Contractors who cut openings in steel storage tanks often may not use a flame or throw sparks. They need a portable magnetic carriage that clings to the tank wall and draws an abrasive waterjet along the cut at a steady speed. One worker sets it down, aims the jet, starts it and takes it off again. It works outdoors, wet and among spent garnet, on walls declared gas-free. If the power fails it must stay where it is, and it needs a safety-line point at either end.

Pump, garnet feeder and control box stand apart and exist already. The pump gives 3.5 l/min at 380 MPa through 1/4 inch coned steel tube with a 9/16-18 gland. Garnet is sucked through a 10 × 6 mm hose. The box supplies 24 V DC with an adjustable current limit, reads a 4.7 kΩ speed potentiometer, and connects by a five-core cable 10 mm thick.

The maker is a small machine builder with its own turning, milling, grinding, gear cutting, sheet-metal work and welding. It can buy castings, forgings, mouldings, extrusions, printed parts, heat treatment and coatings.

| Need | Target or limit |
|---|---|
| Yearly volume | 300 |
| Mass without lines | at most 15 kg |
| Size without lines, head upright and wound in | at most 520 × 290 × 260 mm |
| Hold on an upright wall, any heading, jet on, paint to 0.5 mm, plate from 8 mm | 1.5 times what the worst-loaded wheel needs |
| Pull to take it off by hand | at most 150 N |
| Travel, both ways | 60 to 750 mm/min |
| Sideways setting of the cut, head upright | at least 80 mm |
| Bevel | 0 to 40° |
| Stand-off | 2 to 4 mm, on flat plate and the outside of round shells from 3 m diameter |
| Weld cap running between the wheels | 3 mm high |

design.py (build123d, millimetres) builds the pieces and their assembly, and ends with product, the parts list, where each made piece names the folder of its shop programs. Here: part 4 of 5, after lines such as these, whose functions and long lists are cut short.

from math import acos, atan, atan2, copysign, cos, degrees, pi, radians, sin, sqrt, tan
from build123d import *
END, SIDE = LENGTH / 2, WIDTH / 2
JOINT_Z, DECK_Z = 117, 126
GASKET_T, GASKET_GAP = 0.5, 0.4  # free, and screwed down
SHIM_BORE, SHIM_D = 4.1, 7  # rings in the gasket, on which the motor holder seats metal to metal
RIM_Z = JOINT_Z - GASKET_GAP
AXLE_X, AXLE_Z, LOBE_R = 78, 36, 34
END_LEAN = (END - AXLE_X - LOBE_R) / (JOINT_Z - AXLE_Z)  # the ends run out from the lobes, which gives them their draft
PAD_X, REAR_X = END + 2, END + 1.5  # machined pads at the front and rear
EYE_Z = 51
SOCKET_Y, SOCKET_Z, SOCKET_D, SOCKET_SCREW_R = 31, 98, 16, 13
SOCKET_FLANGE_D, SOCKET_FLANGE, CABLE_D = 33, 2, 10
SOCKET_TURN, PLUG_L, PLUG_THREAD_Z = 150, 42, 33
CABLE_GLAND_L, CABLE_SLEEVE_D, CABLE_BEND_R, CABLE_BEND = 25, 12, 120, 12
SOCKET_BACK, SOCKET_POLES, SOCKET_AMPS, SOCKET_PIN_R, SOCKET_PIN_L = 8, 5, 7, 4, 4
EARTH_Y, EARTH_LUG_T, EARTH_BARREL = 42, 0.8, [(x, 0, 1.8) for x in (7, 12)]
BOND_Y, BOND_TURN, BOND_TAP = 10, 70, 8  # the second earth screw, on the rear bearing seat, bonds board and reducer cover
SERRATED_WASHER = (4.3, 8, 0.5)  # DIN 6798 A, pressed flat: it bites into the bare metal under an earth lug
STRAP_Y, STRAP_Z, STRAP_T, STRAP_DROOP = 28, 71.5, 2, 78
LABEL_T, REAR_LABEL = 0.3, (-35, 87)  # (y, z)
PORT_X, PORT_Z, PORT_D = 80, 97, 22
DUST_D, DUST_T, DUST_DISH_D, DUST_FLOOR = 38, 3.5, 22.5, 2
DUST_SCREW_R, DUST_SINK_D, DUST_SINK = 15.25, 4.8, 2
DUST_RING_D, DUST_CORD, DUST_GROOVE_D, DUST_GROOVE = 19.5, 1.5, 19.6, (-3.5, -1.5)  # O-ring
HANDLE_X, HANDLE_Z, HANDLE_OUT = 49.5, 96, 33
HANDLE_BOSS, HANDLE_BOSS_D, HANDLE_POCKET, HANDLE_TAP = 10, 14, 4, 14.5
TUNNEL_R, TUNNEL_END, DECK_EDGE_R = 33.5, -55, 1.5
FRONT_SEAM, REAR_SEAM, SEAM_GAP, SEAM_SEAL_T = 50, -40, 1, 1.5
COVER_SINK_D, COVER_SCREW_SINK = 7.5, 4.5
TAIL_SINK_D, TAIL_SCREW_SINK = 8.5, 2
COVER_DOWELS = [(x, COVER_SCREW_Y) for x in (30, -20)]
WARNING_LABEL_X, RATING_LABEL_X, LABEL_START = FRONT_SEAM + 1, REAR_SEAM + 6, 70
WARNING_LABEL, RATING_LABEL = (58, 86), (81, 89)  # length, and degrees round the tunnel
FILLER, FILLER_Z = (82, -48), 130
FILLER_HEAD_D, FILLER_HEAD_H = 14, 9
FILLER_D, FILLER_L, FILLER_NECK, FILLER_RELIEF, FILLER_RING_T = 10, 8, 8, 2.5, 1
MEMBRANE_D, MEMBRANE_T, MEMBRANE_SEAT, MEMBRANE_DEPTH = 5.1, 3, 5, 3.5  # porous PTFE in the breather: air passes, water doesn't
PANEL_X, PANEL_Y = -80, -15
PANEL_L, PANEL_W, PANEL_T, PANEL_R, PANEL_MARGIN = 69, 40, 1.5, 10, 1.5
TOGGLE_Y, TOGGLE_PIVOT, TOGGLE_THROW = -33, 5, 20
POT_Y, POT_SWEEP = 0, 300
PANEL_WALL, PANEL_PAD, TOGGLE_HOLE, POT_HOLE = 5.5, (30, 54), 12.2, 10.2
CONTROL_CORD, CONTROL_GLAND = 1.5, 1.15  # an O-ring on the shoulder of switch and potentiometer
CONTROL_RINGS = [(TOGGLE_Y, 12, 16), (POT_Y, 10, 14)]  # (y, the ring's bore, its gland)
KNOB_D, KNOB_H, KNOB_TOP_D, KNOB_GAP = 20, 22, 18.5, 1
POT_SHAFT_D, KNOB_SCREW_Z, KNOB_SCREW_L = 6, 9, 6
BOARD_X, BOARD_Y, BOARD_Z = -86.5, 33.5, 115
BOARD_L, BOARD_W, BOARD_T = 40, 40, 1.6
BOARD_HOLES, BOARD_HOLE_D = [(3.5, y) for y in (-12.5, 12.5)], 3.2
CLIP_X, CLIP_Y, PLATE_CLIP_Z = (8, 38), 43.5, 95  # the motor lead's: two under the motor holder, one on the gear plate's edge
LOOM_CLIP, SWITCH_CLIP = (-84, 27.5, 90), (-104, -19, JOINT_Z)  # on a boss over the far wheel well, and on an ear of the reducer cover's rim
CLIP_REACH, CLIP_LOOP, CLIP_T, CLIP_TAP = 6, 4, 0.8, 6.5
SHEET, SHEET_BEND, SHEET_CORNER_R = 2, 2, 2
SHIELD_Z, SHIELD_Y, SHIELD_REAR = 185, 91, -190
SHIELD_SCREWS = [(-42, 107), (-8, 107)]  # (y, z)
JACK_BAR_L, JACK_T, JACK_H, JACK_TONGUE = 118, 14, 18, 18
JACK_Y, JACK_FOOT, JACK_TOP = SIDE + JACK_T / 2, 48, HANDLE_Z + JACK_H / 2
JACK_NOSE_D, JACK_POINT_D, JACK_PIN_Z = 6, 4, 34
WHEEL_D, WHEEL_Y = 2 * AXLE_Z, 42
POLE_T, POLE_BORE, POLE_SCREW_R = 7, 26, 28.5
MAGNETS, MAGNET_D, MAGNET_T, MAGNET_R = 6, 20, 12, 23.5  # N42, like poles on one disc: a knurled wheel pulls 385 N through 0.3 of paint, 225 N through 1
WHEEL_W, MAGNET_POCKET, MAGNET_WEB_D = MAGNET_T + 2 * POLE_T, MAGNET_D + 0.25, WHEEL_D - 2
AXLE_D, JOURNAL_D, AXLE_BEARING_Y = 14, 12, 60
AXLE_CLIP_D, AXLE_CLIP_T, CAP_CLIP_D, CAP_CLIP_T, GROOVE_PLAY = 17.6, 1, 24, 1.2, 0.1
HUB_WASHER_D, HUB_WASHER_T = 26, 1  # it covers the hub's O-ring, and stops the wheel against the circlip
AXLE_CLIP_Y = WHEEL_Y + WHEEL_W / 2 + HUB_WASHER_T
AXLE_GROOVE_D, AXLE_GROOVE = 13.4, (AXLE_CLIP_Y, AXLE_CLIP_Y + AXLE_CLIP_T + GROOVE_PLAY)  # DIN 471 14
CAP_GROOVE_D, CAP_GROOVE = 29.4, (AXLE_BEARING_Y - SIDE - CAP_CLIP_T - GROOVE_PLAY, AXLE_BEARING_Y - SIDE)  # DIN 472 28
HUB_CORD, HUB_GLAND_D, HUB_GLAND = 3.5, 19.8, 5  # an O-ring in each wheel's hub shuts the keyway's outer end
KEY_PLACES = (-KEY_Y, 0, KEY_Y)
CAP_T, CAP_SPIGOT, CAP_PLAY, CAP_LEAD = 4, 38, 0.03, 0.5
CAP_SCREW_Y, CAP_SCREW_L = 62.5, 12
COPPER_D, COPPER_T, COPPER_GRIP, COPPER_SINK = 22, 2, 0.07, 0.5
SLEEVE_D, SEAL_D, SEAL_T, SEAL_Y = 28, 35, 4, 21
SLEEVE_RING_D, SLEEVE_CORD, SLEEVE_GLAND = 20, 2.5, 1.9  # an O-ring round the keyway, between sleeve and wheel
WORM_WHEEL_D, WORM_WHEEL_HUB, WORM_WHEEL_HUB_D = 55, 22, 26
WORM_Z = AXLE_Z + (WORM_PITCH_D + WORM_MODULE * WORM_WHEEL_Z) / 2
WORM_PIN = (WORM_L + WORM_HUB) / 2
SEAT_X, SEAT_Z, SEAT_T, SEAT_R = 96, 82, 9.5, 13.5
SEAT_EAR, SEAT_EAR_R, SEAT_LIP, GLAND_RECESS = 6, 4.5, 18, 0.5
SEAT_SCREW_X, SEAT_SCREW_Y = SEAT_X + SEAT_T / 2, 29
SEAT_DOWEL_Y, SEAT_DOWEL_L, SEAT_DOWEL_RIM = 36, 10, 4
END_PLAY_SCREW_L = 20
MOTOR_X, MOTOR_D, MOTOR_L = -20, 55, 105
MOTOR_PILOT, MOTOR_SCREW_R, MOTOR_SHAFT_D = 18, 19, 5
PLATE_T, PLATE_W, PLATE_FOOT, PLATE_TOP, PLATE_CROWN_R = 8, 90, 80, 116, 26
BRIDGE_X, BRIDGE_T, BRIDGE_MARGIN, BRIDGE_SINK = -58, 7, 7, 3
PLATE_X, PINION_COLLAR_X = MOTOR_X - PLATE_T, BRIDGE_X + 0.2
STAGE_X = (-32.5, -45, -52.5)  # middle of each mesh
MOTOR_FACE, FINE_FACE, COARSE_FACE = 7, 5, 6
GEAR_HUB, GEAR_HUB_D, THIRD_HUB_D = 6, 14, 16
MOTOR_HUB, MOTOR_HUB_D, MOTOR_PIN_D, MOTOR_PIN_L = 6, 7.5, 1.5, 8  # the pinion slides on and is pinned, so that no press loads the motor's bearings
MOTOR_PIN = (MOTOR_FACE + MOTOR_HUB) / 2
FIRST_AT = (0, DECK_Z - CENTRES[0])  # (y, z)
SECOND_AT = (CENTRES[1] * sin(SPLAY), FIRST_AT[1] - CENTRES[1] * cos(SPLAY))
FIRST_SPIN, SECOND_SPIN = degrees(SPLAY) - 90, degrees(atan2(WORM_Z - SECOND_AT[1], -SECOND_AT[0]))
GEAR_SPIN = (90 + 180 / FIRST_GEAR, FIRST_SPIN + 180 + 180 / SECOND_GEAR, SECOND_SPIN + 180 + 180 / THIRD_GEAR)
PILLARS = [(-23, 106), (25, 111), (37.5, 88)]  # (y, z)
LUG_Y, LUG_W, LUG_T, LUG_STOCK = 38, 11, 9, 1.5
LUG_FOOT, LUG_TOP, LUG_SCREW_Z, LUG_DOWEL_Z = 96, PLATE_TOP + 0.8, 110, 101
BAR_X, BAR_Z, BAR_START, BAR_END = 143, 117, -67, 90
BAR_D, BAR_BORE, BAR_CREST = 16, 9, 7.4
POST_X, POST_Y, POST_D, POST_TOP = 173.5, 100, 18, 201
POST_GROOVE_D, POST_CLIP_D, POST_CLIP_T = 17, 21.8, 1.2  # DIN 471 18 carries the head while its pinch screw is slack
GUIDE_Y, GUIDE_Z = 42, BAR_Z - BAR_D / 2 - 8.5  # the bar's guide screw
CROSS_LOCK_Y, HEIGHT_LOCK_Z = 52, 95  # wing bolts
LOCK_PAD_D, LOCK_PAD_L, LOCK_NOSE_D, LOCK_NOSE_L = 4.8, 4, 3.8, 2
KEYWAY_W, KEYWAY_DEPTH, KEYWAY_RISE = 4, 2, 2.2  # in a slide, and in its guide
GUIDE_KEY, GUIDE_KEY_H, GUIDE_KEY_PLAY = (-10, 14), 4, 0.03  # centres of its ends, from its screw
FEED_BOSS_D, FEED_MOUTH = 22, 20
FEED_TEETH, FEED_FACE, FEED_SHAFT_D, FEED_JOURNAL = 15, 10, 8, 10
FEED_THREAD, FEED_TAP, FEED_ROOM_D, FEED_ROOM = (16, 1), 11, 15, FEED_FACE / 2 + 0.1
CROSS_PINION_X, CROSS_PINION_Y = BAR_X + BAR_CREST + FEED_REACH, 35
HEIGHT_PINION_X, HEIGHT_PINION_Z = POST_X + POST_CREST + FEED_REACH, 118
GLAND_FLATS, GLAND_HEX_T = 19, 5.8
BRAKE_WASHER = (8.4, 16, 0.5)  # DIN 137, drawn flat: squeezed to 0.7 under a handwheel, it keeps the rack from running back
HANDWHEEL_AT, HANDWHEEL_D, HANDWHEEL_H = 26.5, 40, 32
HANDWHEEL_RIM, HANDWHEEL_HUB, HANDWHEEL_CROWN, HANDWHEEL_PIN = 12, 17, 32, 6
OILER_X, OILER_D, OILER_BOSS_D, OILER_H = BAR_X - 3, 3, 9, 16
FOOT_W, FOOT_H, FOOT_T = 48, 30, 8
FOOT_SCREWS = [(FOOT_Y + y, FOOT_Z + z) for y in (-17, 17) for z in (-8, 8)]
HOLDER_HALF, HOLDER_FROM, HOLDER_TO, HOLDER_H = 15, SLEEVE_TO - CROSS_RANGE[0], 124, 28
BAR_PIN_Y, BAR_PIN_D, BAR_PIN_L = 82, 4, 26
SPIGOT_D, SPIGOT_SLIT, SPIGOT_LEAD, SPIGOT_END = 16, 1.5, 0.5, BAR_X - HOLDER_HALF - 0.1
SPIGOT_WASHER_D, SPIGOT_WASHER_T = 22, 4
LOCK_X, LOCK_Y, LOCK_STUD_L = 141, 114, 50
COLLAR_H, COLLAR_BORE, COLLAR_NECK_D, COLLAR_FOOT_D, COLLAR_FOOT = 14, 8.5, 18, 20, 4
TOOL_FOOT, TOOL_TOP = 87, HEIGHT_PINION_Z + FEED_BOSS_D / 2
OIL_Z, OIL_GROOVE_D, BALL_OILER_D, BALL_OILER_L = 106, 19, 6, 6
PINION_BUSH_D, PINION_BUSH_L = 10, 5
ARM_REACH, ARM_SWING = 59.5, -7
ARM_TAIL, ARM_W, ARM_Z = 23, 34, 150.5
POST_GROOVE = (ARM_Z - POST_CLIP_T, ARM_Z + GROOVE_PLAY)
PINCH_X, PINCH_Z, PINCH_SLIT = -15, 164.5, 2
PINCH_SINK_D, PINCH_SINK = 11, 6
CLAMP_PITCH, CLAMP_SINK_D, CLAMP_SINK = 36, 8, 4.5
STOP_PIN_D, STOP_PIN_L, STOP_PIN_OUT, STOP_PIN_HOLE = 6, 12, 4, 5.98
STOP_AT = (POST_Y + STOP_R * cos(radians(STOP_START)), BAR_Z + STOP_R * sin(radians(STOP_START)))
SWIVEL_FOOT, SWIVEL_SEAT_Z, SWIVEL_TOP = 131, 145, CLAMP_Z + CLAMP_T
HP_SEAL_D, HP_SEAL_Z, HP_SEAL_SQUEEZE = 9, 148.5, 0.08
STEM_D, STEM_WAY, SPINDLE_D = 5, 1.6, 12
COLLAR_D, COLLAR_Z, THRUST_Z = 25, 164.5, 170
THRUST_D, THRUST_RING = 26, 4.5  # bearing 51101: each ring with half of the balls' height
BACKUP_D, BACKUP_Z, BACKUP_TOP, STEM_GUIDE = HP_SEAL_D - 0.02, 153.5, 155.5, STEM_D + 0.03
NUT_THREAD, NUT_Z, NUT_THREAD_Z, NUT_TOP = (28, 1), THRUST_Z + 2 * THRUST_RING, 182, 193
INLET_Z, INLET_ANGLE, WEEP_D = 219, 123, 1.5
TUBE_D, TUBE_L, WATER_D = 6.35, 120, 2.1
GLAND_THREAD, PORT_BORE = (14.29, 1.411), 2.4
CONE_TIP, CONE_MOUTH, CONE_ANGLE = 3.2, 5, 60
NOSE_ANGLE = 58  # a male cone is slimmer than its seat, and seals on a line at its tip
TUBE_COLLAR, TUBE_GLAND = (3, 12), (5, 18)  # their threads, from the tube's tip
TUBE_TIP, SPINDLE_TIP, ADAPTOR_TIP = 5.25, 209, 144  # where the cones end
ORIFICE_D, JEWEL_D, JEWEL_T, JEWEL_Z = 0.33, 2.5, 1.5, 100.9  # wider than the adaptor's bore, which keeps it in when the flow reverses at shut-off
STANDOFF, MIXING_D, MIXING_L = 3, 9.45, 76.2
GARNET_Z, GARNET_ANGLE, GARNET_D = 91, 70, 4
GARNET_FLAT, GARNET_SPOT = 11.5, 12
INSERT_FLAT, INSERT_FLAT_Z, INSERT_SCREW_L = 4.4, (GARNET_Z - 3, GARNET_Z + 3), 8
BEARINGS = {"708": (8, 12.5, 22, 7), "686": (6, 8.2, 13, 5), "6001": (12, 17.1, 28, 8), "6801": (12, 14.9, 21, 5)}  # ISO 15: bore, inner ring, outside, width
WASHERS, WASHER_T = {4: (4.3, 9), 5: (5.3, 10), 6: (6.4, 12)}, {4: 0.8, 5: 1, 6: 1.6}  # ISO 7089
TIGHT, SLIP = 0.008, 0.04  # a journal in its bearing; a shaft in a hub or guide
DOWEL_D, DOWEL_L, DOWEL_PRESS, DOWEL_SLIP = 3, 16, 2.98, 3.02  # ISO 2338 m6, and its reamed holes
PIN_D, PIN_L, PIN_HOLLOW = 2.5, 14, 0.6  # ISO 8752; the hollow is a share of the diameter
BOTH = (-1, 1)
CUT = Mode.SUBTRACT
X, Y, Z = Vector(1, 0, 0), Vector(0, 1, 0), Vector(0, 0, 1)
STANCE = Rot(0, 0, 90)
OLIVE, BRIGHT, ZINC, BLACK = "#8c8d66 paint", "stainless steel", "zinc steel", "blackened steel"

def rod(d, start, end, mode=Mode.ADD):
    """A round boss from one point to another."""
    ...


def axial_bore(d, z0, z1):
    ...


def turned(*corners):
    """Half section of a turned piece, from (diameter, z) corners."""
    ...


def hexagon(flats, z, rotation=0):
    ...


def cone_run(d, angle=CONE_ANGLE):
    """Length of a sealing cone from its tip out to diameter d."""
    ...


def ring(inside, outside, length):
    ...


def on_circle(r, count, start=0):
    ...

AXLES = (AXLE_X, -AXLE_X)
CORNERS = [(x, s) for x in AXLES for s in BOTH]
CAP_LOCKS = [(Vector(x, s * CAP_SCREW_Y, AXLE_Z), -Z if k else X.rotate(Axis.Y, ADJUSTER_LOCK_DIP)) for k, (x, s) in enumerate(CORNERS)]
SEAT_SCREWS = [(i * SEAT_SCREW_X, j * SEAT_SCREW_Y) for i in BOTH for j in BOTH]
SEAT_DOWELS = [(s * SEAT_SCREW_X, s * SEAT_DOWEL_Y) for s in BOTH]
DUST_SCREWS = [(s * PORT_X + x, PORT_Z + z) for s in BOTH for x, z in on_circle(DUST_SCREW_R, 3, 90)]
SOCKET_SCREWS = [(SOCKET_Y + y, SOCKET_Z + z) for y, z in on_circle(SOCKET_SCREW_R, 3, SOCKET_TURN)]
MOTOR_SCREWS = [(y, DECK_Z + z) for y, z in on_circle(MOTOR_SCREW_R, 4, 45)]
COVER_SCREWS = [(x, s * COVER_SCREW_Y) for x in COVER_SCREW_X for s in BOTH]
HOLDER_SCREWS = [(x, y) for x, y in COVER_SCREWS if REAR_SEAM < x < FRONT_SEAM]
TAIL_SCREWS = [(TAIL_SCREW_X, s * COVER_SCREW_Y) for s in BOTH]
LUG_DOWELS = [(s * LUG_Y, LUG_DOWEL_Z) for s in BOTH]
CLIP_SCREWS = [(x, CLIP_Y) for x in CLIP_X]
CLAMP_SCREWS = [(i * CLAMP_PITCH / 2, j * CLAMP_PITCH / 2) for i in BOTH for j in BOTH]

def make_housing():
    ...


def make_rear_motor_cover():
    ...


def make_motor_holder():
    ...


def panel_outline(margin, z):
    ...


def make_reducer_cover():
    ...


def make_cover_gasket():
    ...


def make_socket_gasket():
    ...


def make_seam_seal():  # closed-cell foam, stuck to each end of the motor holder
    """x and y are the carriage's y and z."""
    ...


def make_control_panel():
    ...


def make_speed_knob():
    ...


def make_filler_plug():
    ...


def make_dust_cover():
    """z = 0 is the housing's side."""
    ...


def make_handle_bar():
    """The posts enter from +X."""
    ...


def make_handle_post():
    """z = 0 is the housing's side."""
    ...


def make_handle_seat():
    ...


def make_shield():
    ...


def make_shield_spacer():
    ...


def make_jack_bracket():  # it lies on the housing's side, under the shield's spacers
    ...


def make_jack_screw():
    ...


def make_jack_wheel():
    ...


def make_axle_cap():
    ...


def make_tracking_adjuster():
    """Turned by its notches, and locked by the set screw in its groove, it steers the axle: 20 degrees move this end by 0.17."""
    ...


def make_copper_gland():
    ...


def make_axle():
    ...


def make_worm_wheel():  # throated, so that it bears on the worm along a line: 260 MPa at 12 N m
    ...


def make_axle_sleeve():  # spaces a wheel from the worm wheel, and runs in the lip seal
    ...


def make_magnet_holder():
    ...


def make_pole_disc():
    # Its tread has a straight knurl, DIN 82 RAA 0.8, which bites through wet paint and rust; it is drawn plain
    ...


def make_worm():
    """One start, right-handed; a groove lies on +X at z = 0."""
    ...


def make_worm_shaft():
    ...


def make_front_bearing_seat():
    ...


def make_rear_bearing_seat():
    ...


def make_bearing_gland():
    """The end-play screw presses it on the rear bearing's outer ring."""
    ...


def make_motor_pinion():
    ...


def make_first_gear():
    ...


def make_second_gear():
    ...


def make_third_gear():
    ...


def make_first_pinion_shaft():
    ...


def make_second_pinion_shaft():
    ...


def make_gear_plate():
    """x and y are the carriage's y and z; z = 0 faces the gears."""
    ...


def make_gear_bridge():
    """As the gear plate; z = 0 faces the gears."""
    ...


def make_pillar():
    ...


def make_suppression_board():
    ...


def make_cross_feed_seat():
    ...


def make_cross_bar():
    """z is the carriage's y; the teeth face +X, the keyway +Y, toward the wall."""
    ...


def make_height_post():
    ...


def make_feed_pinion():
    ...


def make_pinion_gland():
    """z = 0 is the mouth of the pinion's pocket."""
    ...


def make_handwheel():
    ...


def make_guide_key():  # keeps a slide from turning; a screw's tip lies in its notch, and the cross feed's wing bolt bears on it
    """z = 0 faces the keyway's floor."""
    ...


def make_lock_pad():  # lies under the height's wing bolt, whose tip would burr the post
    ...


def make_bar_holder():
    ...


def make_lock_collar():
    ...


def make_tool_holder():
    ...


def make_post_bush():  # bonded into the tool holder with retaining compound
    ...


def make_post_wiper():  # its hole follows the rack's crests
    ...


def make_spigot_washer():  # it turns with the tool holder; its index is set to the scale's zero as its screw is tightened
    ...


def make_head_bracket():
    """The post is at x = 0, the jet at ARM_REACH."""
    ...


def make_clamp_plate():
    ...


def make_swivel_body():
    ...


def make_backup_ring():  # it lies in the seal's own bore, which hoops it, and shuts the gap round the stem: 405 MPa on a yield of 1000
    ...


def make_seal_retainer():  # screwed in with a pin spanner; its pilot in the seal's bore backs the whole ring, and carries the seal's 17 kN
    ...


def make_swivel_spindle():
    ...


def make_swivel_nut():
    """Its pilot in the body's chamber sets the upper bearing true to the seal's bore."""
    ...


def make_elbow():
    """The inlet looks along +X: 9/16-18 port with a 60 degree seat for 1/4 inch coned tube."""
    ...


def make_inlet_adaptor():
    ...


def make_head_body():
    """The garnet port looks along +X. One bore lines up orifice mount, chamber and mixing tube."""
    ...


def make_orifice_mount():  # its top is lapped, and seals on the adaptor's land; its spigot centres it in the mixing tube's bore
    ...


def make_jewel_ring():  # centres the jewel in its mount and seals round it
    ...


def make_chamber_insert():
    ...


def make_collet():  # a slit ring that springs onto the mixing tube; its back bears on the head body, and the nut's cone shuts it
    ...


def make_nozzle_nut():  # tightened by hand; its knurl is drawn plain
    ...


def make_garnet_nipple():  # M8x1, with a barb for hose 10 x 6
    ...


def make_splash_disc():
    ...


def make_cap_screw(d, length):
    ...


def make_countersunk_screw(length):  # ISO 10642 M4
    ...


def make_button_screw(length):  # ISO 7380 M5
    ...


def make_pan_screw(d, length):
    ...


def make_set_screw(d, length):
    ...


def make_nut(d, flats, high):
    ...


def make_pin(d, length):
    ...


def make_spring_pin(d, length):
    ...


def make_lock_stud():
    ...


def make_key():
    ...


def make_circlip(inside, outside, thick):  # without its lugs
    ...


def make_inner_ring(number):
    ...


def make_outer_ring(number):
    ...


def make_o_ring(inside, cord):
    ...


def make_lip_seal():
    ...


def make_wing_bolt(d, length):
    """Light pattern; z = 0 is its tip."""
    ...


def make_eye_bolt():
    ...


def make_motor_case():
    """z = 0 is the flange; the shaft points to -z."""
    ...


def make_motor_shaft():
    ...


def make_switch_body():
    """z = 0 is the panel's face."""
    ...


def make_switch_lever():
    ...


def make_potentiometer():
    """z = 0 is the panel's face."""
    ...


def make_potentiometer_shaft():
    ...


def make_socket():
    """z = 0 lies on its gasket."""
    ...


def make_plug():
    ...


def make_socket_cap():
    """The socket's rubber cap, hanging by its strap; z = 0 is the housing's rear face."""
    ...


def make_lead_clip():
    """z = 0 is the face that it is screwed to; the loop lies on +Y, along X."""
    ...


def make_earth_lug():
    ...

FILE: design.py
def make_cable_gland():  # M16x1.5
    with BuildPart() as part:
        revolve(turned((0, -8), (16, -8), (16, 0), (15.2, 0), (15.2, 5.5), (21.2, 5.5), (21.2, 19), (19.5, 22.5), (15.2, CABLE_GLAND_L), (0, CABLE_GLAND_L)), Axis.Z)
        extrude(hexagon(19, 0), 3.5)
        with BuildSketch(Plane.XY.offset(7)):
            Circle(12)
            RegularPolygon(9.75, 6, major_radius=False, mode=CUT)
        extrude(amount=18, mode=CUT)
        axial_bore(CABLE_D, -8, CABLE_GLAND_L)
    return part.part


def make_cable_sleeve():
    """Shrunk onto the cable against its gland, to both of which its lining bonds it; it bends toward +X."""
    with BuildPart() as part:
        with BuildSketch():
            Circle(CABLE_SLEEVE_D / 2)
            Circle(CABLE_D / 2, mode=CUT)
        revolve(axis=Axis((CABLE_BEND_R, 0, 0), Y), revolution_arc=CABLE_BEND)
    return part.part


def make_panel_sealant():
    """The bead round the control panel, struck off flush with the deck."""
    with BuildPart() as part:
        extrude(panel_outline(PANEL_MARGIN, DECK_Z), -PANEL_T)
        extrude(panel_outline(0, DECK_Z), -PANEL_T, mode=CUT)
    return part.part


def make_ball_oiler():
    """z = 0 is its face."""
    with BuildPart() as part:
        rod(BALL_OILER_D, (0, 0, -BALL_OILER_L), (0, 0, 0))
        axial_bore(OILER_D, -BALL_OILER_L, 0)
        with Locations((0, 0, -1.8)):
            Sphere(1.75)
    return part.part


def make_tunnel_label(length, sweep_angle):
    with BuildPart() as part:
        with BuildSketch(Plane.XY.rotated((LABEL_START, 0, 0))):
            with Locations((0, TUNNEL_R)):
                Rectangle(length, LABEL_T, align=Align.MIN)
        revolve(axis=Axis.X, revolution_arc=sweep_angle)
    return part.part


def make_rear_label():
    with BuildPart() as part:
        with BuildSketch():
            RectangleRounded(46, 48, 3)
        extrude(amount=LABEL_T)
    return part.part


def make_mixing_tube():
    with BuildPart() as part:
        revolve(turned((1.02, 0), (3.5, 0), (MIXING_D, 14), (MIXING_D, MIXING_L), (4.5, MIXING_L), (1.02, MIXING_L - 7)), Axis.Z)
    return part.part


def make_pressure_tube():
    """The coned and threaded end of the water line; z = 0 is its tip."""
    with BuildPart() as part:
        revolve(turned((WATER_D, 0), (CONE_TIP, 0), (TUBE_D, cone_run(TUBE_D, NOSE_ANGLE)), (TUBE_D, TUBE_L), (WATER_D, TUBE_L)), Axis.Z)
    return part.part


def make_tube_gland():
    (nose, neck), d = TUBE_GLAND, GLAND_THREAD[0]
    with BuildPart() as part:
        extrude(hexagon(15.9, neck), 7)
        revolve(turned((0, nose), (13, nose), (d, nose + 0.7), (d, neck), (0, neck)), Axis.Z)
        axial_bore(9.7, nose, TUBE_COLLAR[1])
        axial_bore(6.5, nose, TUBE_L)
    return part.part


# ---------------------------------------------------------------- places
def place(origin, z_dir=Z, x_dir=None):
    return Plane(origin, x_dir=x_dir, z_dir=z_dir).location


def lengthwise(x, at, spin=0, way=1):
    """On a shaft that runs along the carriage through at = (y, z)."""
    return place((x, *at), X * way, (0, cos(radians(spin)), sin(radians(spin))))


def on_axle(x, y, side=1):
    """y from the middle toward a side, looking outward, keyway up."""
    return place((x, side * y, AXLE_Z), Y * side, Z)


def up(z):
    return Pos(0, 0, z)


def point(location, *at):
    return list((location * Pos(*at)).position)


def heading(location, *way):
    return list((location * Pos(*way)).position - location.position)


def world(at):
    """A point or direction of the carriage, in the product's frame."""
    return [round(value, 4) for value in point(STANCE, *at)]


def copies(name, *numbers):
    return [f"{name}-{n}" for n in numbers]


def run(name, first, last):
    return copies(name, *range(first, last + 1))


def put(names, way=None, travel=30):
    step = {"put": [names] if isinstance(names, str) else names}
    return step if way is None else {**step, "from": world(way), "travel": travel}


def steer(names, *moves):
    return {"put": names, "path": [world(move) for move in moves]}


def group(name, *steps):
    return {"group": name, "steps": list(steps)}


def thread(male, d, pitch, start, end):
    """start and end are points, or heights on the piece's axis."""
    start, end = (list(p) if isinstance(p, tuple) else [0, 0, p] for p in (start, end))
    return {"male": male, "d": d, "pitch": pitch, "from": start, "to": end}


if __name__ == "__main__":
    wheels = [on_axle(x, WHEEL_Y, s) for x, s in CORNERS]
    poles = [wheel * Rot(flip, 0, 0) * up(MAGNET_T / 2) for wheel in wheels for flip in (0, 180)]
    worms = [place((s * AXLE_X, 0, WORM_Z), X * s, -Z) for s in (1, -1)]
    seats = [place((s * SEAT_X, 0, WORM_Z), X * s, Y * s) for s in (1, -1)]
    gears = [lengthwise(x, at, spin, way) for x, at, spin, way in zip(STAGE_X, (FIRST_AT, SECOND_AT, (0, WORM_Z)), GEAR_SPIN, (-1, 1, -1))]
    journals = [lengthwise(x, at, 0, way) for at in (FIRST_AT, SECOND_AT) for x, way in ((PLATE_X, 1), (BRIDGE_X, -1))]
    motor, motor_pinion = lengthwise(MOTOR_X, (0, DECK_Z)), lengthwise(STAGE_X[0], (0, DECK_Z), -90)
    filler, jack, post = Pos(*FILLER, FILLER_Z), Pos(0, JACK_Y), Pos(POST_X, POST_Y)
    socket = lengthwise(-REAR_X - GASKET_GAP, (SOCKET_Y, SOCKET_Z), SOCKET_TURN, -1)
    cable = place(point(socket, 0, 0, PLUG_L + CABLE_GLAND_L), -X, Y)
    cable_end = cable * Pos(CABLE_BEND_R, 0) * Rot(0, CABLE_BEND, 0) * Pos(-CABLE_BEND_R, 0)
    strap = place((-REAR_X, STRAP_Y, STRAP_Z), -X, -Z)
    board = place((BOARD_X, BOARD_Y, BOARD_Z), -Z, X)
    clips = [*(Pos(*at, BOARD_Z) for at in CLIP_SCREWS), place(LOOM_CLIP, -Z, -X), place((PLATE_X + PLATE_T / 2, PLATE_W / 2, PLATE_CLIP_Z), -Y, X),
             place((*SWITCH_CLIP, BOARD_Z), Z, -Y)]
    earths = [Pos(-SEAT_SCREW_X, EARTH_Y, SEAT_Z), Pos(-SEAT_SCREW_X, BOND_Y, SEAT_Z + SEAT_EAR) * Rot(0, 0, BOND_TURN)]
    earth_lugs = [earth * up(SERRATED_WASHER[2]) for earth in earths]
    toggle, dial = Pos(PANEL_X, TOGGLE_Y, DECK_Z), Pos(PANEL_X, POT_Y, DECK_Z)
    feeds = [place((CROSS_PINION_X, CROSS_PINION_Y, BAR_Z), Z, -X), place((HEIGHT_PINION_X, POST_Y, HEIGHT_PINION_Z), Y, -X)]
    guides = [place((BAR_X, GUIDE_Y, BAR_Z - BAR_D / 2 + KEYWAY_DEPTH), -Z, Y), place((POST_X - POST_D / 2 + KEYWAY_DEPTH - SLIP, POST_Y, BAR_Z), -X, -Z)]
    lock_pad = place((POST_X, POST_Y + (POST_D - SLIP) / 2, HEIGHT_LOCK_Z), Y, X)
    locks = [place((BAR_X, CROSS_LOCK_Y, guides[0].position.Z - GUIDE_KEY_H), -Z, X), lock_pad * up(LOCK_PAD_L)]
    arm = post * Rot(0, 0, ARM_SWING)
    jet = arm * Pos(ARM_REACH, 0)
    head, elbow = Pos(jet.position) * Rot(0, 0, GARNET_ANGLE), Pos(jet.position) * Rot(0, 0, INLET_ANGLE)
    inlet, nipple = elbow * place((TUBE_TIP, 0, INLET_Z), X, Y), head * place((GARNET_FLAT, 0, GARNET_Z), X, Y)

    axle, axle_cap, copper_gland, sleeve, key = make_axle(), make_axle_cap(), make_copper_gland(), make_axle_sleeve(), make_key()
    magnet_holder, pole_disc, magnet = make_magnet_holder(), make_pole_disc(), make_pin(MAGNET_D, MAGNET_T)
    worm, worm_wheel, pillar, lip_seal = make_worm(), make_worm_wheel(), make_pillar(), make_lip_seal()
    dust_cover, handle_post, handle_seat, spacer, eye_bolt = make_dust_cover(), make_handle_post(), make_handle_seat(), make_shield_spacer(), make_eye_bolt()
    feed_pinion, pinion_gland, handwheel, wing_bolt = make_feed_pinion(), make_pinion_gland(), make_handwheel(), make_wing_bolt(6, 15)
    inner, outer = {n: make_inner_ring(n) for n in BEARINGS}, {n: make_outer_ring(n) for n in BEARINGS}
    cap_screw = {size: make_cap_screw(*size) for size in ((2.5, 6), (3, 8), (4, 8), (4, 12), (4, 16), (4, 40), (5, 16), (5, 20), (6, 20), (6, 35))}
    pan_screw = {size: make_pan_screw(*size) for size in ((3, 6), (3, 8), (4, 16), (5, 10))}
    washer = {size: ring(*WASHERS[size], WASHER_T[size]) for size in WASHERS}
    countersunk, button_screw, cap_set_screw = make_countersunk_screw(16), make_button_screw(14), make_set_screw(4, CAP_SCREW_L)
    earth_lug, serrated_washer = make_earth_lug(), ring(*SERRATED_WASHER)
    dowel, spring_pin = make_pin(DOWEL_D, DOWEL_L), make_spring_pin(PIN_D, PIN_L)
    seam_seal, dust_ring, guide_key, lead_clip = make_seam_seal(), make_o_ring(DUST_RING_D, DUST_CORD), make_guide_key(), make_lead_clip()
    sleeve_ring, hub_ring, hub_washer = make_o_ring(SLEEVE_RING_D, SLEEVE_CORD), make_o_ring(AXLE_D, HUB_CORD), ring(AXLE_D, HUB_WASHER_D, HUB_WASHER_T)
    shim, seat_dowel, brake_washer = ring(SHIM_BORE, SHIM_D, GASKET_GAP), make_pin(DOWEL_D, SEAT_DOWEL_L), ring(*BRAKE_WASHER)
    axle_clip, bearing_clip = make_circlip(AXLE_GROOVE_D, AXLE_CLIP_D, AXLE_CLIP_T), make_circlip(CAP_CLIP_D, CAP_GROOVE_D, CAP_CLIP_T)

    assembly = Compound(children=[
        Location() * make_housing(),  # Housing-1
        up(RIM_Z) * make_cover_gasket(),  # Cover gasket-1
        *[Pos(*at, RIM_Z) * shim for at in HOLDER_SCREWS],  # Holder shim
        *[lengthwise(x, (0, 0)) * seam_seal for x in (FRONT_SEAM, REAR_SEAM - SEAM_SEAL_T)],  # Seam seal
        Location() * make_rear_motor_cover(),  # Rear motor cover-1
        Location() * make_motor_holder(),  # Motor holder-1
        Location() * make_reducer_cover(),  # Reducer cover-1
        *[Pos(*at, DECK_Z - COVER_SCREW_SINK) * cap_screw[4, 12] for at in COVER_SCREWS],  # Cover screw
        *[Pos(*at, DECK_Z - TAIL_SCREW_SINK) * pan_screw[4, 16] for at in TAIL_SCREWS],  # Tail screw

        *[Pos(*at, DECK_Z - DOWEL_L) * dowel for at in COVER_DOWELS],  # Cover dowel
        filler * make_filler_plug(),  # Filler plug-1
        filler * ring(FILLER_D + 0.2, FILLER_HEAD_D, FILLER_RING_T),  # Filler sealing ring-1
        filler * up(-FILLER_L) * make_pin(MEMBRANE_D, MEMBRANE_T),  # Breather membrane-1
        *[place((s * PORT_X, -SIDE, PORT_Z), -Y, Z) * dust_cover for s in BOTH],  # Dust cover
        *[place((s * PORT_X, -SIDE - sum(DUST_GROOVE) / 2, PORT_Z), Y) * dust_ring for s in BOTH],  # Dust cover O-ring
        *[place((x, DUST_SINK - DUST_T - SIDE, z), -Y) * cap_screw[2.5, 6] for x, z in DUST_SCREWS],  # Dust cover screw
        place((0, -SIDE - HANDLE_OUT, HANDLE_Z), X, Y) * make_handle_bar(),  # Handle bar-1
        *[place((s * HANDLE_X, -SIDE, HANDLE_Z), -Y) * handle_post for s in BOTH],  # Handle post
        *[place((s * HANDLE_X, -SIDE, HANDLE_Z), -Y) * handle_seat for s in BOTH],  # Handle seat
        *[place((s * HANDLE_X, HANDLE_BOSS - SIDE, HANDLE_Z), Y) * cap_screw[6, 20] for s in BOTH],  # Handle screw
        *[place((x, 0, EYE_Z), X * x, Z) * eye_bolt for x in (-REAR_X, PAD_X)],  # Eye bolt
        Pos(WARNING_LABEL_X, 0, DECK_Z) * make_tunnel_label(*WARNING_LABEL),  # Warning label-1
        Pos(RATING_LABEL_X, 0, DECK_Z) * make_tunnel_label(*RATING_LABEL),  # Rating label-1
        place((-AXLE_X - LOBE_R - END_LEAN * (REAR_LABEL[1] - AXLE_Z), *REAR_LABEL), (-1, 0, -END_LEAN), (-END_LEAN, 0, 1)) * make_rear_label(),  # Magnet warning label-1
        Location() * make_shield(),  # Splash shield-1
        *[place((s * HANDLE_X, SIDE + JACK_T, HANDLE_Z), Y) * spacer for s in BOTH],  # Shield spacer
        Location() * make_jack_bracket(),  # Jack bracket-1
        jack * make_jack_screw(),  # Jack screw-1
        jack * make_jack_wheel(),  # Jack wheel-1
        jack * place((0, -PIN_L / 2, JACK_PIN_Z), Y) * spring_pin,  # Jack wheel pin-1
        *[place((s * HANDLE_X, SHIELD_Y, HANDLE_Z), Y) * washer[6] for s in BOTH],  # Shield side washer
        *[place((s * HANDLE_X, SHIELD_Y + WASHER_T[6], HANDLE_Z), Y) * cap_screw[6, 35] for s in BOTH],  # Shield side screw
        *[place((PAD_X + SHEET, *at), X) * washer[5] for at in SHIELD_SCREWS],  # Shield front washer
        *[place((PAD_X + SHEET + WASHER_T[5], *at), X) * pan_screw[5, 10] for at in SHIELD_SCREWS],  # Shield front screw

        *[on_axle(x, 0) * axle for x in AXLES],  # Axle
        *[on_axle(x, y) * key for x in AXLES for y in KEY_PLACES],  # Axle key
        *[on_axle(x, 0) * worm_wheel for x in AXLES],  # Worm wheel
        *[on_axle(x, WORM_WHEEL_HUB / 2, s) * sleeve for x, s in CORNERS],  # Axle sleeve
        *[wheel * up(-(WHEEL_W + SLEEVE_GLAND) / 2) * sleeve_ring for wheel in wheels],  # Sleeve O-ring
        *[wheel * up((WHEEL_W - HUB_GLAND) / 2) * hub_ring for wheel in wheels],  # Hub O-ring
        *[wheel * magnet_holder for wheel in wheels],  # Magnet holder
        *[wheel * Pos(*at, -MAGNET_T / 2) * magnet for wheel in wheels for at in on_circle(MAGNET_R, MAGNETS)],  # Magnet
        *[pole * pole_disc for pole in poles],  # Pole disc
        *[pole * Pos(*at, POLE_T) * countersunk for pole in poles for at in on_circle(POLE_SCREW_R, 3, 30)],  # Pole screw
        *[wheel * up(WHEEL_W / 2) * hub_washer for wheel in wheels],  # Hub washer
        *[on_axle(x, AXLE_CLIP_Y, s) * axle_clip for x, s in CORNERS],  # Axle circlip
        *[on_axle(x, SEAL_Y, s) * lip_seal for x, s in CORNERS],  # Axle seal
        *[on_axle(x, AXLE_BEARING_Y, s) * inner["6001"] for x, s in CORNERS],  # Axle bearing inner
        *[on_axle(x, AXLE_BEARING_Y, s) * outer["6001"] for x, s in CORNERS],  # Axle bearing outer
        *[on_axle(x, AXLE_BEARING_Y - CAP_CLIP_T, s) * bearing_clip for x, s in CORNERS],  # Bearing circlip
        *[on_axle(x, SIDE, s) * axle_cap for x, s in CORNERS[1:]],  # Axle cap
        on_axle(AXLE_X, SIDE, -1) * make_tracking_adjuster(),  # Tracking adjuster-1
        *[on_axle(x, SIDE + CAP_T - COPPER_SINK - COPPER_T, s) * copper_gland for x, s in CORNERS],  # Copper gland
        *[place(at + way * (CAP_SPIGOT / 2 + CAP_SCREW_L), way) * cap_set_screw for at, way in CAP_LOCKS],  # Cap set screw

        lengthwise(0, (0, WORM_Z)) * make_worm_shaft(),  # Worm shaft-1
        *[at * worm for at in worms],  # Worm
        *[at * place((-PIN_L / 2, 0, WORM_PIN), X) * spring_pin for at in worms],  # Worm pin
        *[seat * inner["708"] for seat in seats],  # Worm bearing inner
        *[seat * outer["708"] for seat in seats],  # Worm bearing outer
        seats[0] * make_front_bearing_seat(),  # Front bearing seat-1
        seats[1] * make_rear_bearing_seat(),  # Rear bearing seat-1
        seats[1] * up(BEARINGS["708"][3]) * make_bearing_gland(),  # Bearing gland-1
        *[Pos(*at, SEAT_Z + SEAT_EAR) * button_screw for at in SEAT_SCREWS],  # Bearing seat screw
        *[Pos(*at, SEAT_Z - SEAT_DOWEL_L / 2) * seat_dowel for at in SEAT_DOWELS],  # Bearing seat dowel
        seats[1] * up(SEAT_T + END_PLAY_SCREW_L) * cap_screw[5, END_PLAY_SCREW_L],  # End-play screw-1
        place((-REAR_X, 0, WORM_Z), -X) * make_nut(5, 8, 4.7),  # End-play nut-1

        motor * make_motor_case(),  # Motor case-1
        motor * make_motor_shaft(),  # Motor shaft-1
        *[place((PLATE_X, *at), -X) * countersunk for at in MOTOR_SCREWS],  # Motor screw
        motor_pinion * make_motor_pinion(),  # Motor pinion-1
        motor_pinion * place((-MOTOR_PIN_L / 2, 0, MOTOR_PIN), X) * make_spring_pin(MOTOR_PIN_D, MOTOR_PIN_L),  # Motor pinion pin-1
        gears[0] * make_first_gear(),  # First gear-1
        gears[1] * make_second_gear(),  # Second gear-1
        gears[2] * make_third_gear(),  # Third gear-1
        *[gear * place((-PIN_L / 2, 0, (face + GEAR_HUB) / 2), X) * spring_pin for gear, face in zip(gears, (FINE_FACE, COARSE_FACE, COARSE_FACE))],  # Gear pin
        lengthwise(0, FIRST_AT, FIRST_SPIN) * make_first_pinion_shaft(),  # First pinion shaft-1
        lengthwise(0, SECOND_AT, SECOND_SPIN) * make_second_pinion_shaft(),  # Second pinion shaft-1
        *[at * inner["686"] for at in journals],  # Reducer bearing inner
        *[at * outer["686"] for at in journals],  # Reducer bearing outer
        lengthwise(PLATE_X, (0, 0)) * make_gear_plate(),  # Gear plate-1
        *[place((PLATE_X, s * LUG_Y, LUG_SCREW_Z), -X) * cap_screw[5, 16] for s in BOTH],  # Gear plate screw
        *[place((PLATE_X + 1, *at), X) * dowel for at in LUG_DOWELS],  # Gear plate dowel
        *[lengthwise(BRIDGE_X, at) * pillar for at in PILLARS],  # Pillar
        lengthwise(BRIDGE_X, (0, 0)) * make_gear_bridge(),  # Gear bridge-1
        *[place((BRIDGE_X - BRIDGE_T, *at), -X) * countersunk for at in PILLARS],  # Bridge screw

        Location() * make_control_panel(),  # Control panel-1
        Location() * make_panel_sealant(),  # Panel sealant-1
        toggle * up(CONTROL_GLAND / 2 - PANEL_WALL) * make_o_ring(CONTROL_RINGS[0][1], CONTROL_CORD),  # Switch O-ring-1
        dial * up(CONTROL_GLAND / 2 - PANEL_WALL) * make_o_ring(CONTROL_RINGS[1][1], CONTROL_CORD),  # Potentiometer O-ring-1
        toggle * make_switch_body(),  # Reversing switch-1
        toggle * up(TOGGLE_PIVOT) * Rot(0, TOGGLE_THROW, 0) * make_switch_lever(),  # Switch lever-1
        toggle * make_nut(12, 15, 3),  # Switch nut-1
        dial * make_potentiometer(),  # Potentiometer-1
        dial * make_potentiometer_shaft(),  # Potentiometer shaft-1
        dial * make_nut(10, 13, 2.5),  # Potentiometer nut-1
        dial * up(KNOB_GAP) * make_speed_knob(),  # Speed knob-1
        dial * place((0, POT_SHAFT_D / 2 + KNOB_SCREW_L, KNOB_GAP + KNOB_SCREW_Z), Y) * make_set_screw(3, KNOB_SCREW_L),  # Knob set screw-1
        board * make_suppression_board(),  # Suppression board-1
        *[board * Pos(*at, BOARD_T) * pan_screw[3, 8] for at in BOARD_HOLES],  # Board screw
        *[clip * lead_clip for clip in clips],  # Lead clip
        *[clip * place((0, 0, -2 * CLIP_T), -Z) * pan_screw[3, 6] for clip in clips],  # Lead clip screw
        socket * up(-GASKET_GAP) * make_socket_gasket(),  # Socket gasket-1
        socket * make_socket(),  # Socket-1
        *[place((-REAR_X - GASKET_GAP - SOCKET_FLANGE, *at), -X) * cap_screw[3, 8] for at in SOCKET_SCREWS],  # Socket screw
        socket * make_plug(),  # Plug-1
        socket * up(PLUG_L) * make_cable_gland(),  # Cable gland-1
        cable * make_cable_sleeve(),  # Cable sleeve-1
        *[earth * serrated_washer for earth in earths],  # Serrated washer
        *[lug * earth_lug for lug in earth_lugs],  # Earth lug
        *[lug * up(EARTH_LUG_T) * washer[4] for lug in earth_lugs],  # Earth washer
        *[lug * up(EARTH_LUG_T + WASHER_T[4]) * cap_screw[4, 8] for lug in earth_lugs],  # Earth screw
        strap * make_socket_cap(),  # Socket cap-1
        strap * up(STRAP_T) * washer[4],  # Strap washer-1
        strap * up(STRAP_T + WASHER_T[4]) * cap_screw[4, 8],  # Strap screw-1

        Location() * make_cross_feed_seat(),  # Cross-feed seat-1
        *[place((PAD_X + FOOT_T, *at), X) * cap_screw[5, 16] for at in FOOT_SCREWS],  # Cross-feed screw
        place((BAR_X, 0, BAR_Z), Y, X) * make_cross_bar(),  # Cross bar-1
        place((BAR_X, GUIDE_Y, GUIDE_Z), -Z) * cap_screw[4, 8],  # Bar guide screw-1
        *[guide * guide_key for guide in guides],  # Guide key
        *[feed * feed_pinion for feed in feeds],  # Feed pinion
        *[feed * up(FEED_MOUTH) * pinion_gland for feed in feeds],  # Pinion gland
        *[feed * up(FEED_MOUTH + GLAND_HEX_T) * brake_washer for feed in feeds],  # Handwheel spring washer
        *[feed * up(HANDWHEEL_AT) * handwheel for feed in feeds],  # Handwheel
        *[feed * place((0, -PIN_L / 2, HANDWHEEL_AT + HANDWHEEL_PIN), Y) * spring_pin for feed in feeds],  # Handwheel pin
        lock_pad * make_lock_pad(),  # Lock pad-1
        *[lock * wing_bolt for lock in locks],  # Wing bolt
        Location() * make_bar_holder(),  # Bar holder-1
        Pos(BAR_X, BAR_PIN_Y, BAR_Z - BAR_PIN_L / 2) * make_spring_pin(BAR_PIN_D, BAR_PIN_L),  # Bar pin-1
        Pos(LOCK_X, LOCK_Y, BAR_Z - HOLDER_H / 2 + LOCK_STUD_L) * make_lock_stud(),  # Lock stud-1
        Pos(LOCK_X, LOCK_Y, BAR_Z + HOLDER_H / 2) * make_lock_collar(),  # Lock collar-1
        Pos(LOCK_X, LOCK_Y, BAR_Z + HOLDER_H / 2 + COLLAR_H) * make_nut(8, 13, 6.8),  # Lock nut-1
        Location() * make_tool_holder(),  # Tool holder-1
        post * make_post_bush(),  # Post bush-1
        post * up(TOOL_TOP) * make_post_wiper(),  # Post wiper-1
        post * place((0, FEED_MOUTH, OIL_Z), Y) * make_ball_oiler(),  # Post oiler-1
        feeds[1] * up(-FEED_ROOM - PINION_BUSH_L) * ring(FEED_SHAFT_D, PINION_BUSH_D, PINION_BUSH_L),  # Pinion bush-1
        place((BAR_X + HOLDER_HALF - STOP_PIN_OUT, *STOP_AT), X) * make_pin(STOP_PIN_D, STOP_PIN_L),  # Bevel stop pin-1
        place((SPIGOT_END, POST_Y, BAR_Z), -X, -Y) * make_spigot_washer(),  # Spigot washer-1
        place((SPIGOT_END - SPIGOT_WASHER_T, POST_Y, BAR_Z), -X) * cap_screw[4, 40],  # Post guide screw-1
        post * make_height_post(),  # Height post-1
        post * up(POST_GROOVE[0]) * make_circlip(POST_GROOVE_D, POST_CLIP_D, POST_CLIP_T),  # Post circlip-1

        arm * make_head_bracket(),  # Head bracket-1
        arm * place((PINCH_X, ARM_W / 2 - PINCH_SINK, PINCH_Z), Y) * cap_screw[6, 20],  # Pinch screw-1
        jet * make_clamp_plate(),  # Clamp plate-1
        *[jet * Pos(*at, SWIVEL_TOP - CLAMP_SINK) * cap_screw[4, 16] for at in CLAMP_SCREWS],  # Clamp plate screw
        jet * make_swivel_body(),  # Swivel body-1
        jet * up(HP_SEAL_Z) * ring(STEM_D - HP_SEAL_SQUEEZE, HP_SEAL_D, BACKUP_Z - HP_SEAL_Z),  # Swivel seal-1
        jet * up(BACKUP_Z) * make_backup_ring(),  # Back-up ring-1
        jet * make_seal_retainer(),  # Seal retainer-1
        jet * make_swivel_spindle(),  # Swivel spindle-1
        jet * up(THRUST_Z) * ring(SPINDLE_D, THRUST_D - 0.2, THRUST_RING - 0.1),  # Thrust bearing shaft ring-1
        jet * up(THRUST_Z + THRUST_RING) * ring(SPINDLE_D + 1, THRUST_D, THRUST_RING),  # Thrust bearing housing ring-1
        jet * make_swivel_nut(),  # Swivel nut-1
        jet * up(NUT_TOP - BEARINGS["6801"][3]) * inner["6801"],  # Swivel bearing inner-1
        jet * up(NUT_TOP - BEARINGS["6801"][3]) * outer["6801"],  # Swivel bearing outer-1
        elbow * make_elbow(),  # Elbow-1
        inlet * make_pressure_tube(),  # Pressure tube-1
        inlet * up(TUBE_COLLAR[0]) * ring(TUBE_D, 9.5, TUBE_COLLAR[1] - TUBE_COLLAR[0]),  # Tube collar-1
        inlet * make_tube_gland(),  # Tube gland-1
        jet * make_inlet_adaptor(),  # Inlet adaptor-1
        head * make_head_body(),  # Head body-1
        head * make_orifice_mount(),  # Orifice mount-1
        head * up(JEWEL_Z) * ring(ORIFICE_D, JEWEL_D, JEWEL_T),  # Jewel-1
        head * up(JEWEL_Z) * make_jewel_ring(),  # Jewel ring-1
        head * make_chamber_insert(),  # Chamber insert-1
        head * place((0, INSERT_FLAT + INSERT_SCREW_L, GARNET_Z), Y) * make_set_screw(4, INSERT_SCREW_L),  # Chamber set screw-1
        nipple * make_garnet_nipple(),  # Garnet nipple-1
        head * up(STANDOFF) * make_mixing_tube(),  # Mixing tube-1
        head * make_collet(),  # Collet-1
        head * make_nozzle_nut(),  # Nozzle nut-1
        head * make_splash_disc(),  # Splash disc-1
    ])
    assembly.location = STANCE

    def bought(name, material=None, finish=None, grams=None, threads=None):
        words = {"bought": name, "material": material, "finish": finish, "grams": grams, "threads": threads}
        return {word: value for word, value in words.items() if value}

    MOTOR = "DC motor 55 frame, permanent magnet, 24 V 70 W 6000 rpm 0.11 N m, shaft with cross hole, tabs 4.8"
    SWITCH = "toggle switch, two poles, on-off-on, 250 V 10 A, sealed, hole 12, solder lugs"
    POTENTIOMETER = "wirewound potentiometer 4.7 kOhm 1 W, sealed, shaft 6"
    THRUST = "thrust ball bearing 51101, stainless, 12 x 26 x 9"

    SPRING_PIN = bought("spring pin ISO 8752 2.5x14", "spring steel", BLACK)
    BRIGHT_PIN = bought("spring pin ISO 8752 2.5x14, stainless", "stainless spring steel 301", BRIGHT)
    # Face to face, set by the end-play screw: each takes the thrust of both worms one way, 920 N at the drive's peak
    WORM_BEARING = bought("angular contact ball bearing 708 A, 30 degrees, 8 x 22 x 7", "bearing steel 100Cr6", "steel")
    # Screws, the lock stud and the pinion glands go in with anaerobic sealant, which locks them and shuts the holes through the housing's wall;
    # the handle's seats and posts are bedded in it, and it locks the elbow on its spindle. Wing bolts, lock nut, pinch screw and the head's other threads take anti-seize.
    # Gears and worms are packed with 60 ml of stiff MoS2 grease, renewed through the dust ports; the filler plug lets the room breathe. None of these is drawn
    # The black screws outside are blackened A2; bearings 6001 and 6801 are stainless and sealed (2RS)
    standard = {
        "Cover screw": bought("ISO4762 M4x12", finish=BLACK),
        "Tail screw": bought("ISO7045 M4x16", finish=BRIGHT),
        "Cover dowel": bought("ISO2338 3x16", finish=BRIGHT),
        "Holder shim": bought(f"precision shim washer 4x{SHIM_D}x{GASKET_GAP}", "stainless steel 304", BRIGHT),
        "Filler sealing ring": bought(f"sealing ring DIN 7603 A {FILLER_D}x{FILLER_HEAD_D}x{FILLER_RING_T}, polyethylene", "LDPE", "black plastic"),
        "Breather membrane": bought(f"press-in vent of porous PTFE, {MEMBRANE_D} x {MEMBRANE_T}", "PTFE", "white plastic"),
        "Dust cover O-ring": bought(f"ORING {DUST_RING_D}x{DUST_CORD}", "rubber NBR"),
        "Dust cover screw": bought("ISO4762 M2.5x6", finish=BLACK),
        "Handle screw": bought("ISO4762 M6x20", finish=BRIGHT),
        "Eye bolt": bought("eye bolt M6, stainless", "stainless steel 304", BRIGHT, threads=[thread(True, 6, 1, 0, -9)]),
        "Warning label": bought("self-adhesive label 58 x 50", "PVC", "#d2bd32 plastic"),
        "Rating label": bought("self-adhesive label 81 x 52", "PVC", "black plastic"),
        "Magnet warning label": bought("self-adhesive label 48 x 46", "PVC", "#d2bd32 plastic"),
        "Shield side washer": bought("ISO7089 M6", finish=BRIGHT),
        "Shield side screw": bought("ISO4762 M6x35", finish=BRIGHT),
        "Jack wheel pin": BRIGHT_PIN,
        "Shield front washer": bought("ISO7089 M5", finish=BRIGHT),
        "Shield front screw": bought("ISO7045 M5x10", finish=BRIGHT),
        "Axle key": bought("parallel key DIN 6885 A 5x5x28", "stainless steel 316", BRIGHT),
        "Magnet": bought(f"MAGNET {MAGNET_D}x{MAGNET_T}"),
        "Pole screw": bought("ISO10642 M4x16", finish=BRIGHT),
        "Hub washer": bought(f"precision shim washer {AXLE_D}x{HUB_WASHER_D}x{HUB_WASHER_T}", "stainless spring steel 301", BRIGHT),
        "Axle circlip": {**bought("circlip DIN 471 14x1", "stainless spring steel 301", BRIGHT), "flexible": True},
        "Axle seal": bought(f"lip seal {SLEEVE_D}x{SEAL_D}x{SEAL_T} NBR", "rubber NBR", "black rubber"),
        "Sleeve O-ring": bought(f"ORING {SLEEVE_RING_D}x{SLEEVE_CORD}", "rubber NBR"),
        "Hub O-ring": bought(f"ORING {AXLE_D}x{HUB_CORD}", "rubber NBR"),
        "Axle bearing inner": bought("BEARING 6001"),
        "Axle bearing outer": bought("BEARING 6001"),
        "Bearing circlip": {**bought("circlip DIN 472 28x1.2", "stainless spring steel 301", BRIGHT), "flexible": True},
        "Cap set screw": bought("ISO4026 M4x12", finish=BRIGHT),
        "Worm pin": SPRING_PIN,
        "Worm bearing inner": WORM_BEARING,
        "Worm bearing outer": WORM_BEARING,
        "Bearing seat screw": bought("ISO7380 M5x14"),  # its low head leaves room under the socket's solder cups
        "Bearing seat dowel": bought(f"ISO2338 {DOWEL_D}x{SEAT_DOWEL_L}"),
        "End-play screw": bought("ISO4762 M5x20", finish=BRIGHT),
        "End-play nut": bought("ISO4032 M5", finish=BRIGHT),
        "Motor case": bought(MOTOR, "mild steel S235", "black paint", 1000, [thread(False, 4, 0.7, (*at, 0), (*at, 10)) for at in on_circle(MOTOR_SCREW_R, 4, 45)]),
        "Motor shaft": bought(MOTOR, "steel C45", "steel"),
        "Motor screw": bought("ISO10642 M4x16"),
        "Motor pinion pin": bought(f"spring pin ISO 8752 {MOTOR_PIN_D}x{MOTOR_PIN_L}", "spring steel", BLACK),
        "Gear pin": SPRING_PIN,
        "Reducer bearing inner": bought("BEARING 686"),
        "Reducer bearing outer": bought("BEARING 686"),
        "Gear plate screw": bought("ISO4762 M5x16"),
        "Gear plate dowel": bought("ISO2338 3x16"),
        "Bridge screw": bought("ISO10642 M4x16"),
        "Panel sealant": bought("neutral-cure silicone sealant", "silicone", "#a39d78 plastic"),
        **{f"{name} O-ring": bought(f"ORING {inside}x{CONTROL_CORD}", "rubber NBR") for name, (_, inside, _) in zip(("Switch", "Potentiometer"), CONTROL_RINGS)},
        "Reversing switch": bought(SWITCH, "bakelite", "black plastic", 28, [thread(True, 12, 0.75, -PANEL_WALL, 9)]),
        "Switch nut": bought("panel nut M12x0.75", "brass C360", "chrome", threads=[thread(False, 12, 0.75, 0, 3)]),
        "Switch lever": bought(SWITCH, "brass C360", "chrome"),
        "Potentiometer": bought(POTENTIOMETER, "bakelite", ZINC, 20, [thread(True, 10, 0.75, -PANEL_WALL, 4)]),
        "Potentiometer nut": bought("panel nut M10x0.75", "brass C360", "chrome", threads=[thread(False, 10, 0.75, 0, 2.5)]),
        "Potentiometer shaft": bought(POTENTIOMETER, "brass C360", "brass"),
        "Knob set screw": bought("ISO4026 M3x6", finish=BRIGHT),
        "Board screw": bought("ISO7045 M3x8"),
        "Lead clip": bought("P-clip for cable 4, screw M3", "PA6", "white plastic"),
        "Lead clip screw": bought("ISO7045 M3x6", finish=BRIGHT),
        "Socket": bought(f"round flange socket, 5 poles, {SOCKET_AMPS} A, hole 16, pins with solder cups", "zinc", "chrome", 22, [thread(True, 18, 1, 7, 14)]),
        "Socket screw": bought("ISO4762 M3x8", finish=BRIGHT),
        "Plug": bought(f"round cable plug, 5 poles, {SOCKET_AMPS} A, with coupling ring and female contacts", "zinc", "chrome", 32,
                       [thread(False, 18, 1, 8, 14), thread(False, 16, 1.5, PLUG_L, PLUG_THREAD_Z)]),
        "Socket cap": bought("rubber dust cap with strap, for round socket 18", "rubber NBR", "black rubber"),
        "Strap washer": bought("ISO7089 M4", finish=BRIGHT),
        "Strap screw": bought("ISO4762 M4x8", finish=BRIGHT),
        "Cable gland": bought("GLAND M16", finish="black plastic"),
        "Cable sleeve": bought("heat-shrink sleeve 18/6, adhesive lined, 25 long", "TPE", "black rubber"),
        "Serrated washer": bought("serrated lock washer DIN 6798 A 4.3", "stainless spring steel 301", BRIGHT),
        "Earth lug": bought("ring terminal DIN 46234 4-1", "copper", ZINC),
        "Earth washer": bought("ISO7089 M4", finish=BRIGHT),
        "Earth screw": bought("ISO4762 M4x8", finish=BRIGHT),
        "Cross-feed screw": bought("ISO4762 M5x16", finish=BRIGHT),
        "Bar guide screw": bought("ISO4762 M4x8", finish=BRIGHT),
        "Handwheel pin": BRIGHT_PIN,
        "Handwheel spring washer": bought("DIN137 M8", finish=BRIGHT),
        "Wing bolt": bought("wing bolt M6x15, light pattern", "stainless steel 304", BRIGHT, threads=[thread(True, 6, 1, 15, 0)]),
        "Bar pin": bought("spring pin ISO 8752 4x26", "stainless spring steel 301", BRIGHT),
        "Lock stud": bought(f"ROD M8x{LOCK_STUD_L}", finish=BRIGHT),
        "Lock nut": bought("ISO4032 M8", finish=BRIGHT),
        "Bevel stop pin": bought(f"ISO2338 {STOP_PIN_D}x{STOP_PIN_L}", finish=BRIGHT),
        "Post oiler": bought(f"press-in ball oiler DIN 3410 F {BALL_OILER_D}", "brass C360", "brass"),
        "Pinion bush": bought(f"plain bush {FEED_SHAFT_D}x{PINION_BUSH_D}x{PINION_BUSH_L}, oil-filled bronze", "sintered bronze", "bronze"),
        "Post guide screw": bought("ISO4762 M4x40", finish=BRIGHT),
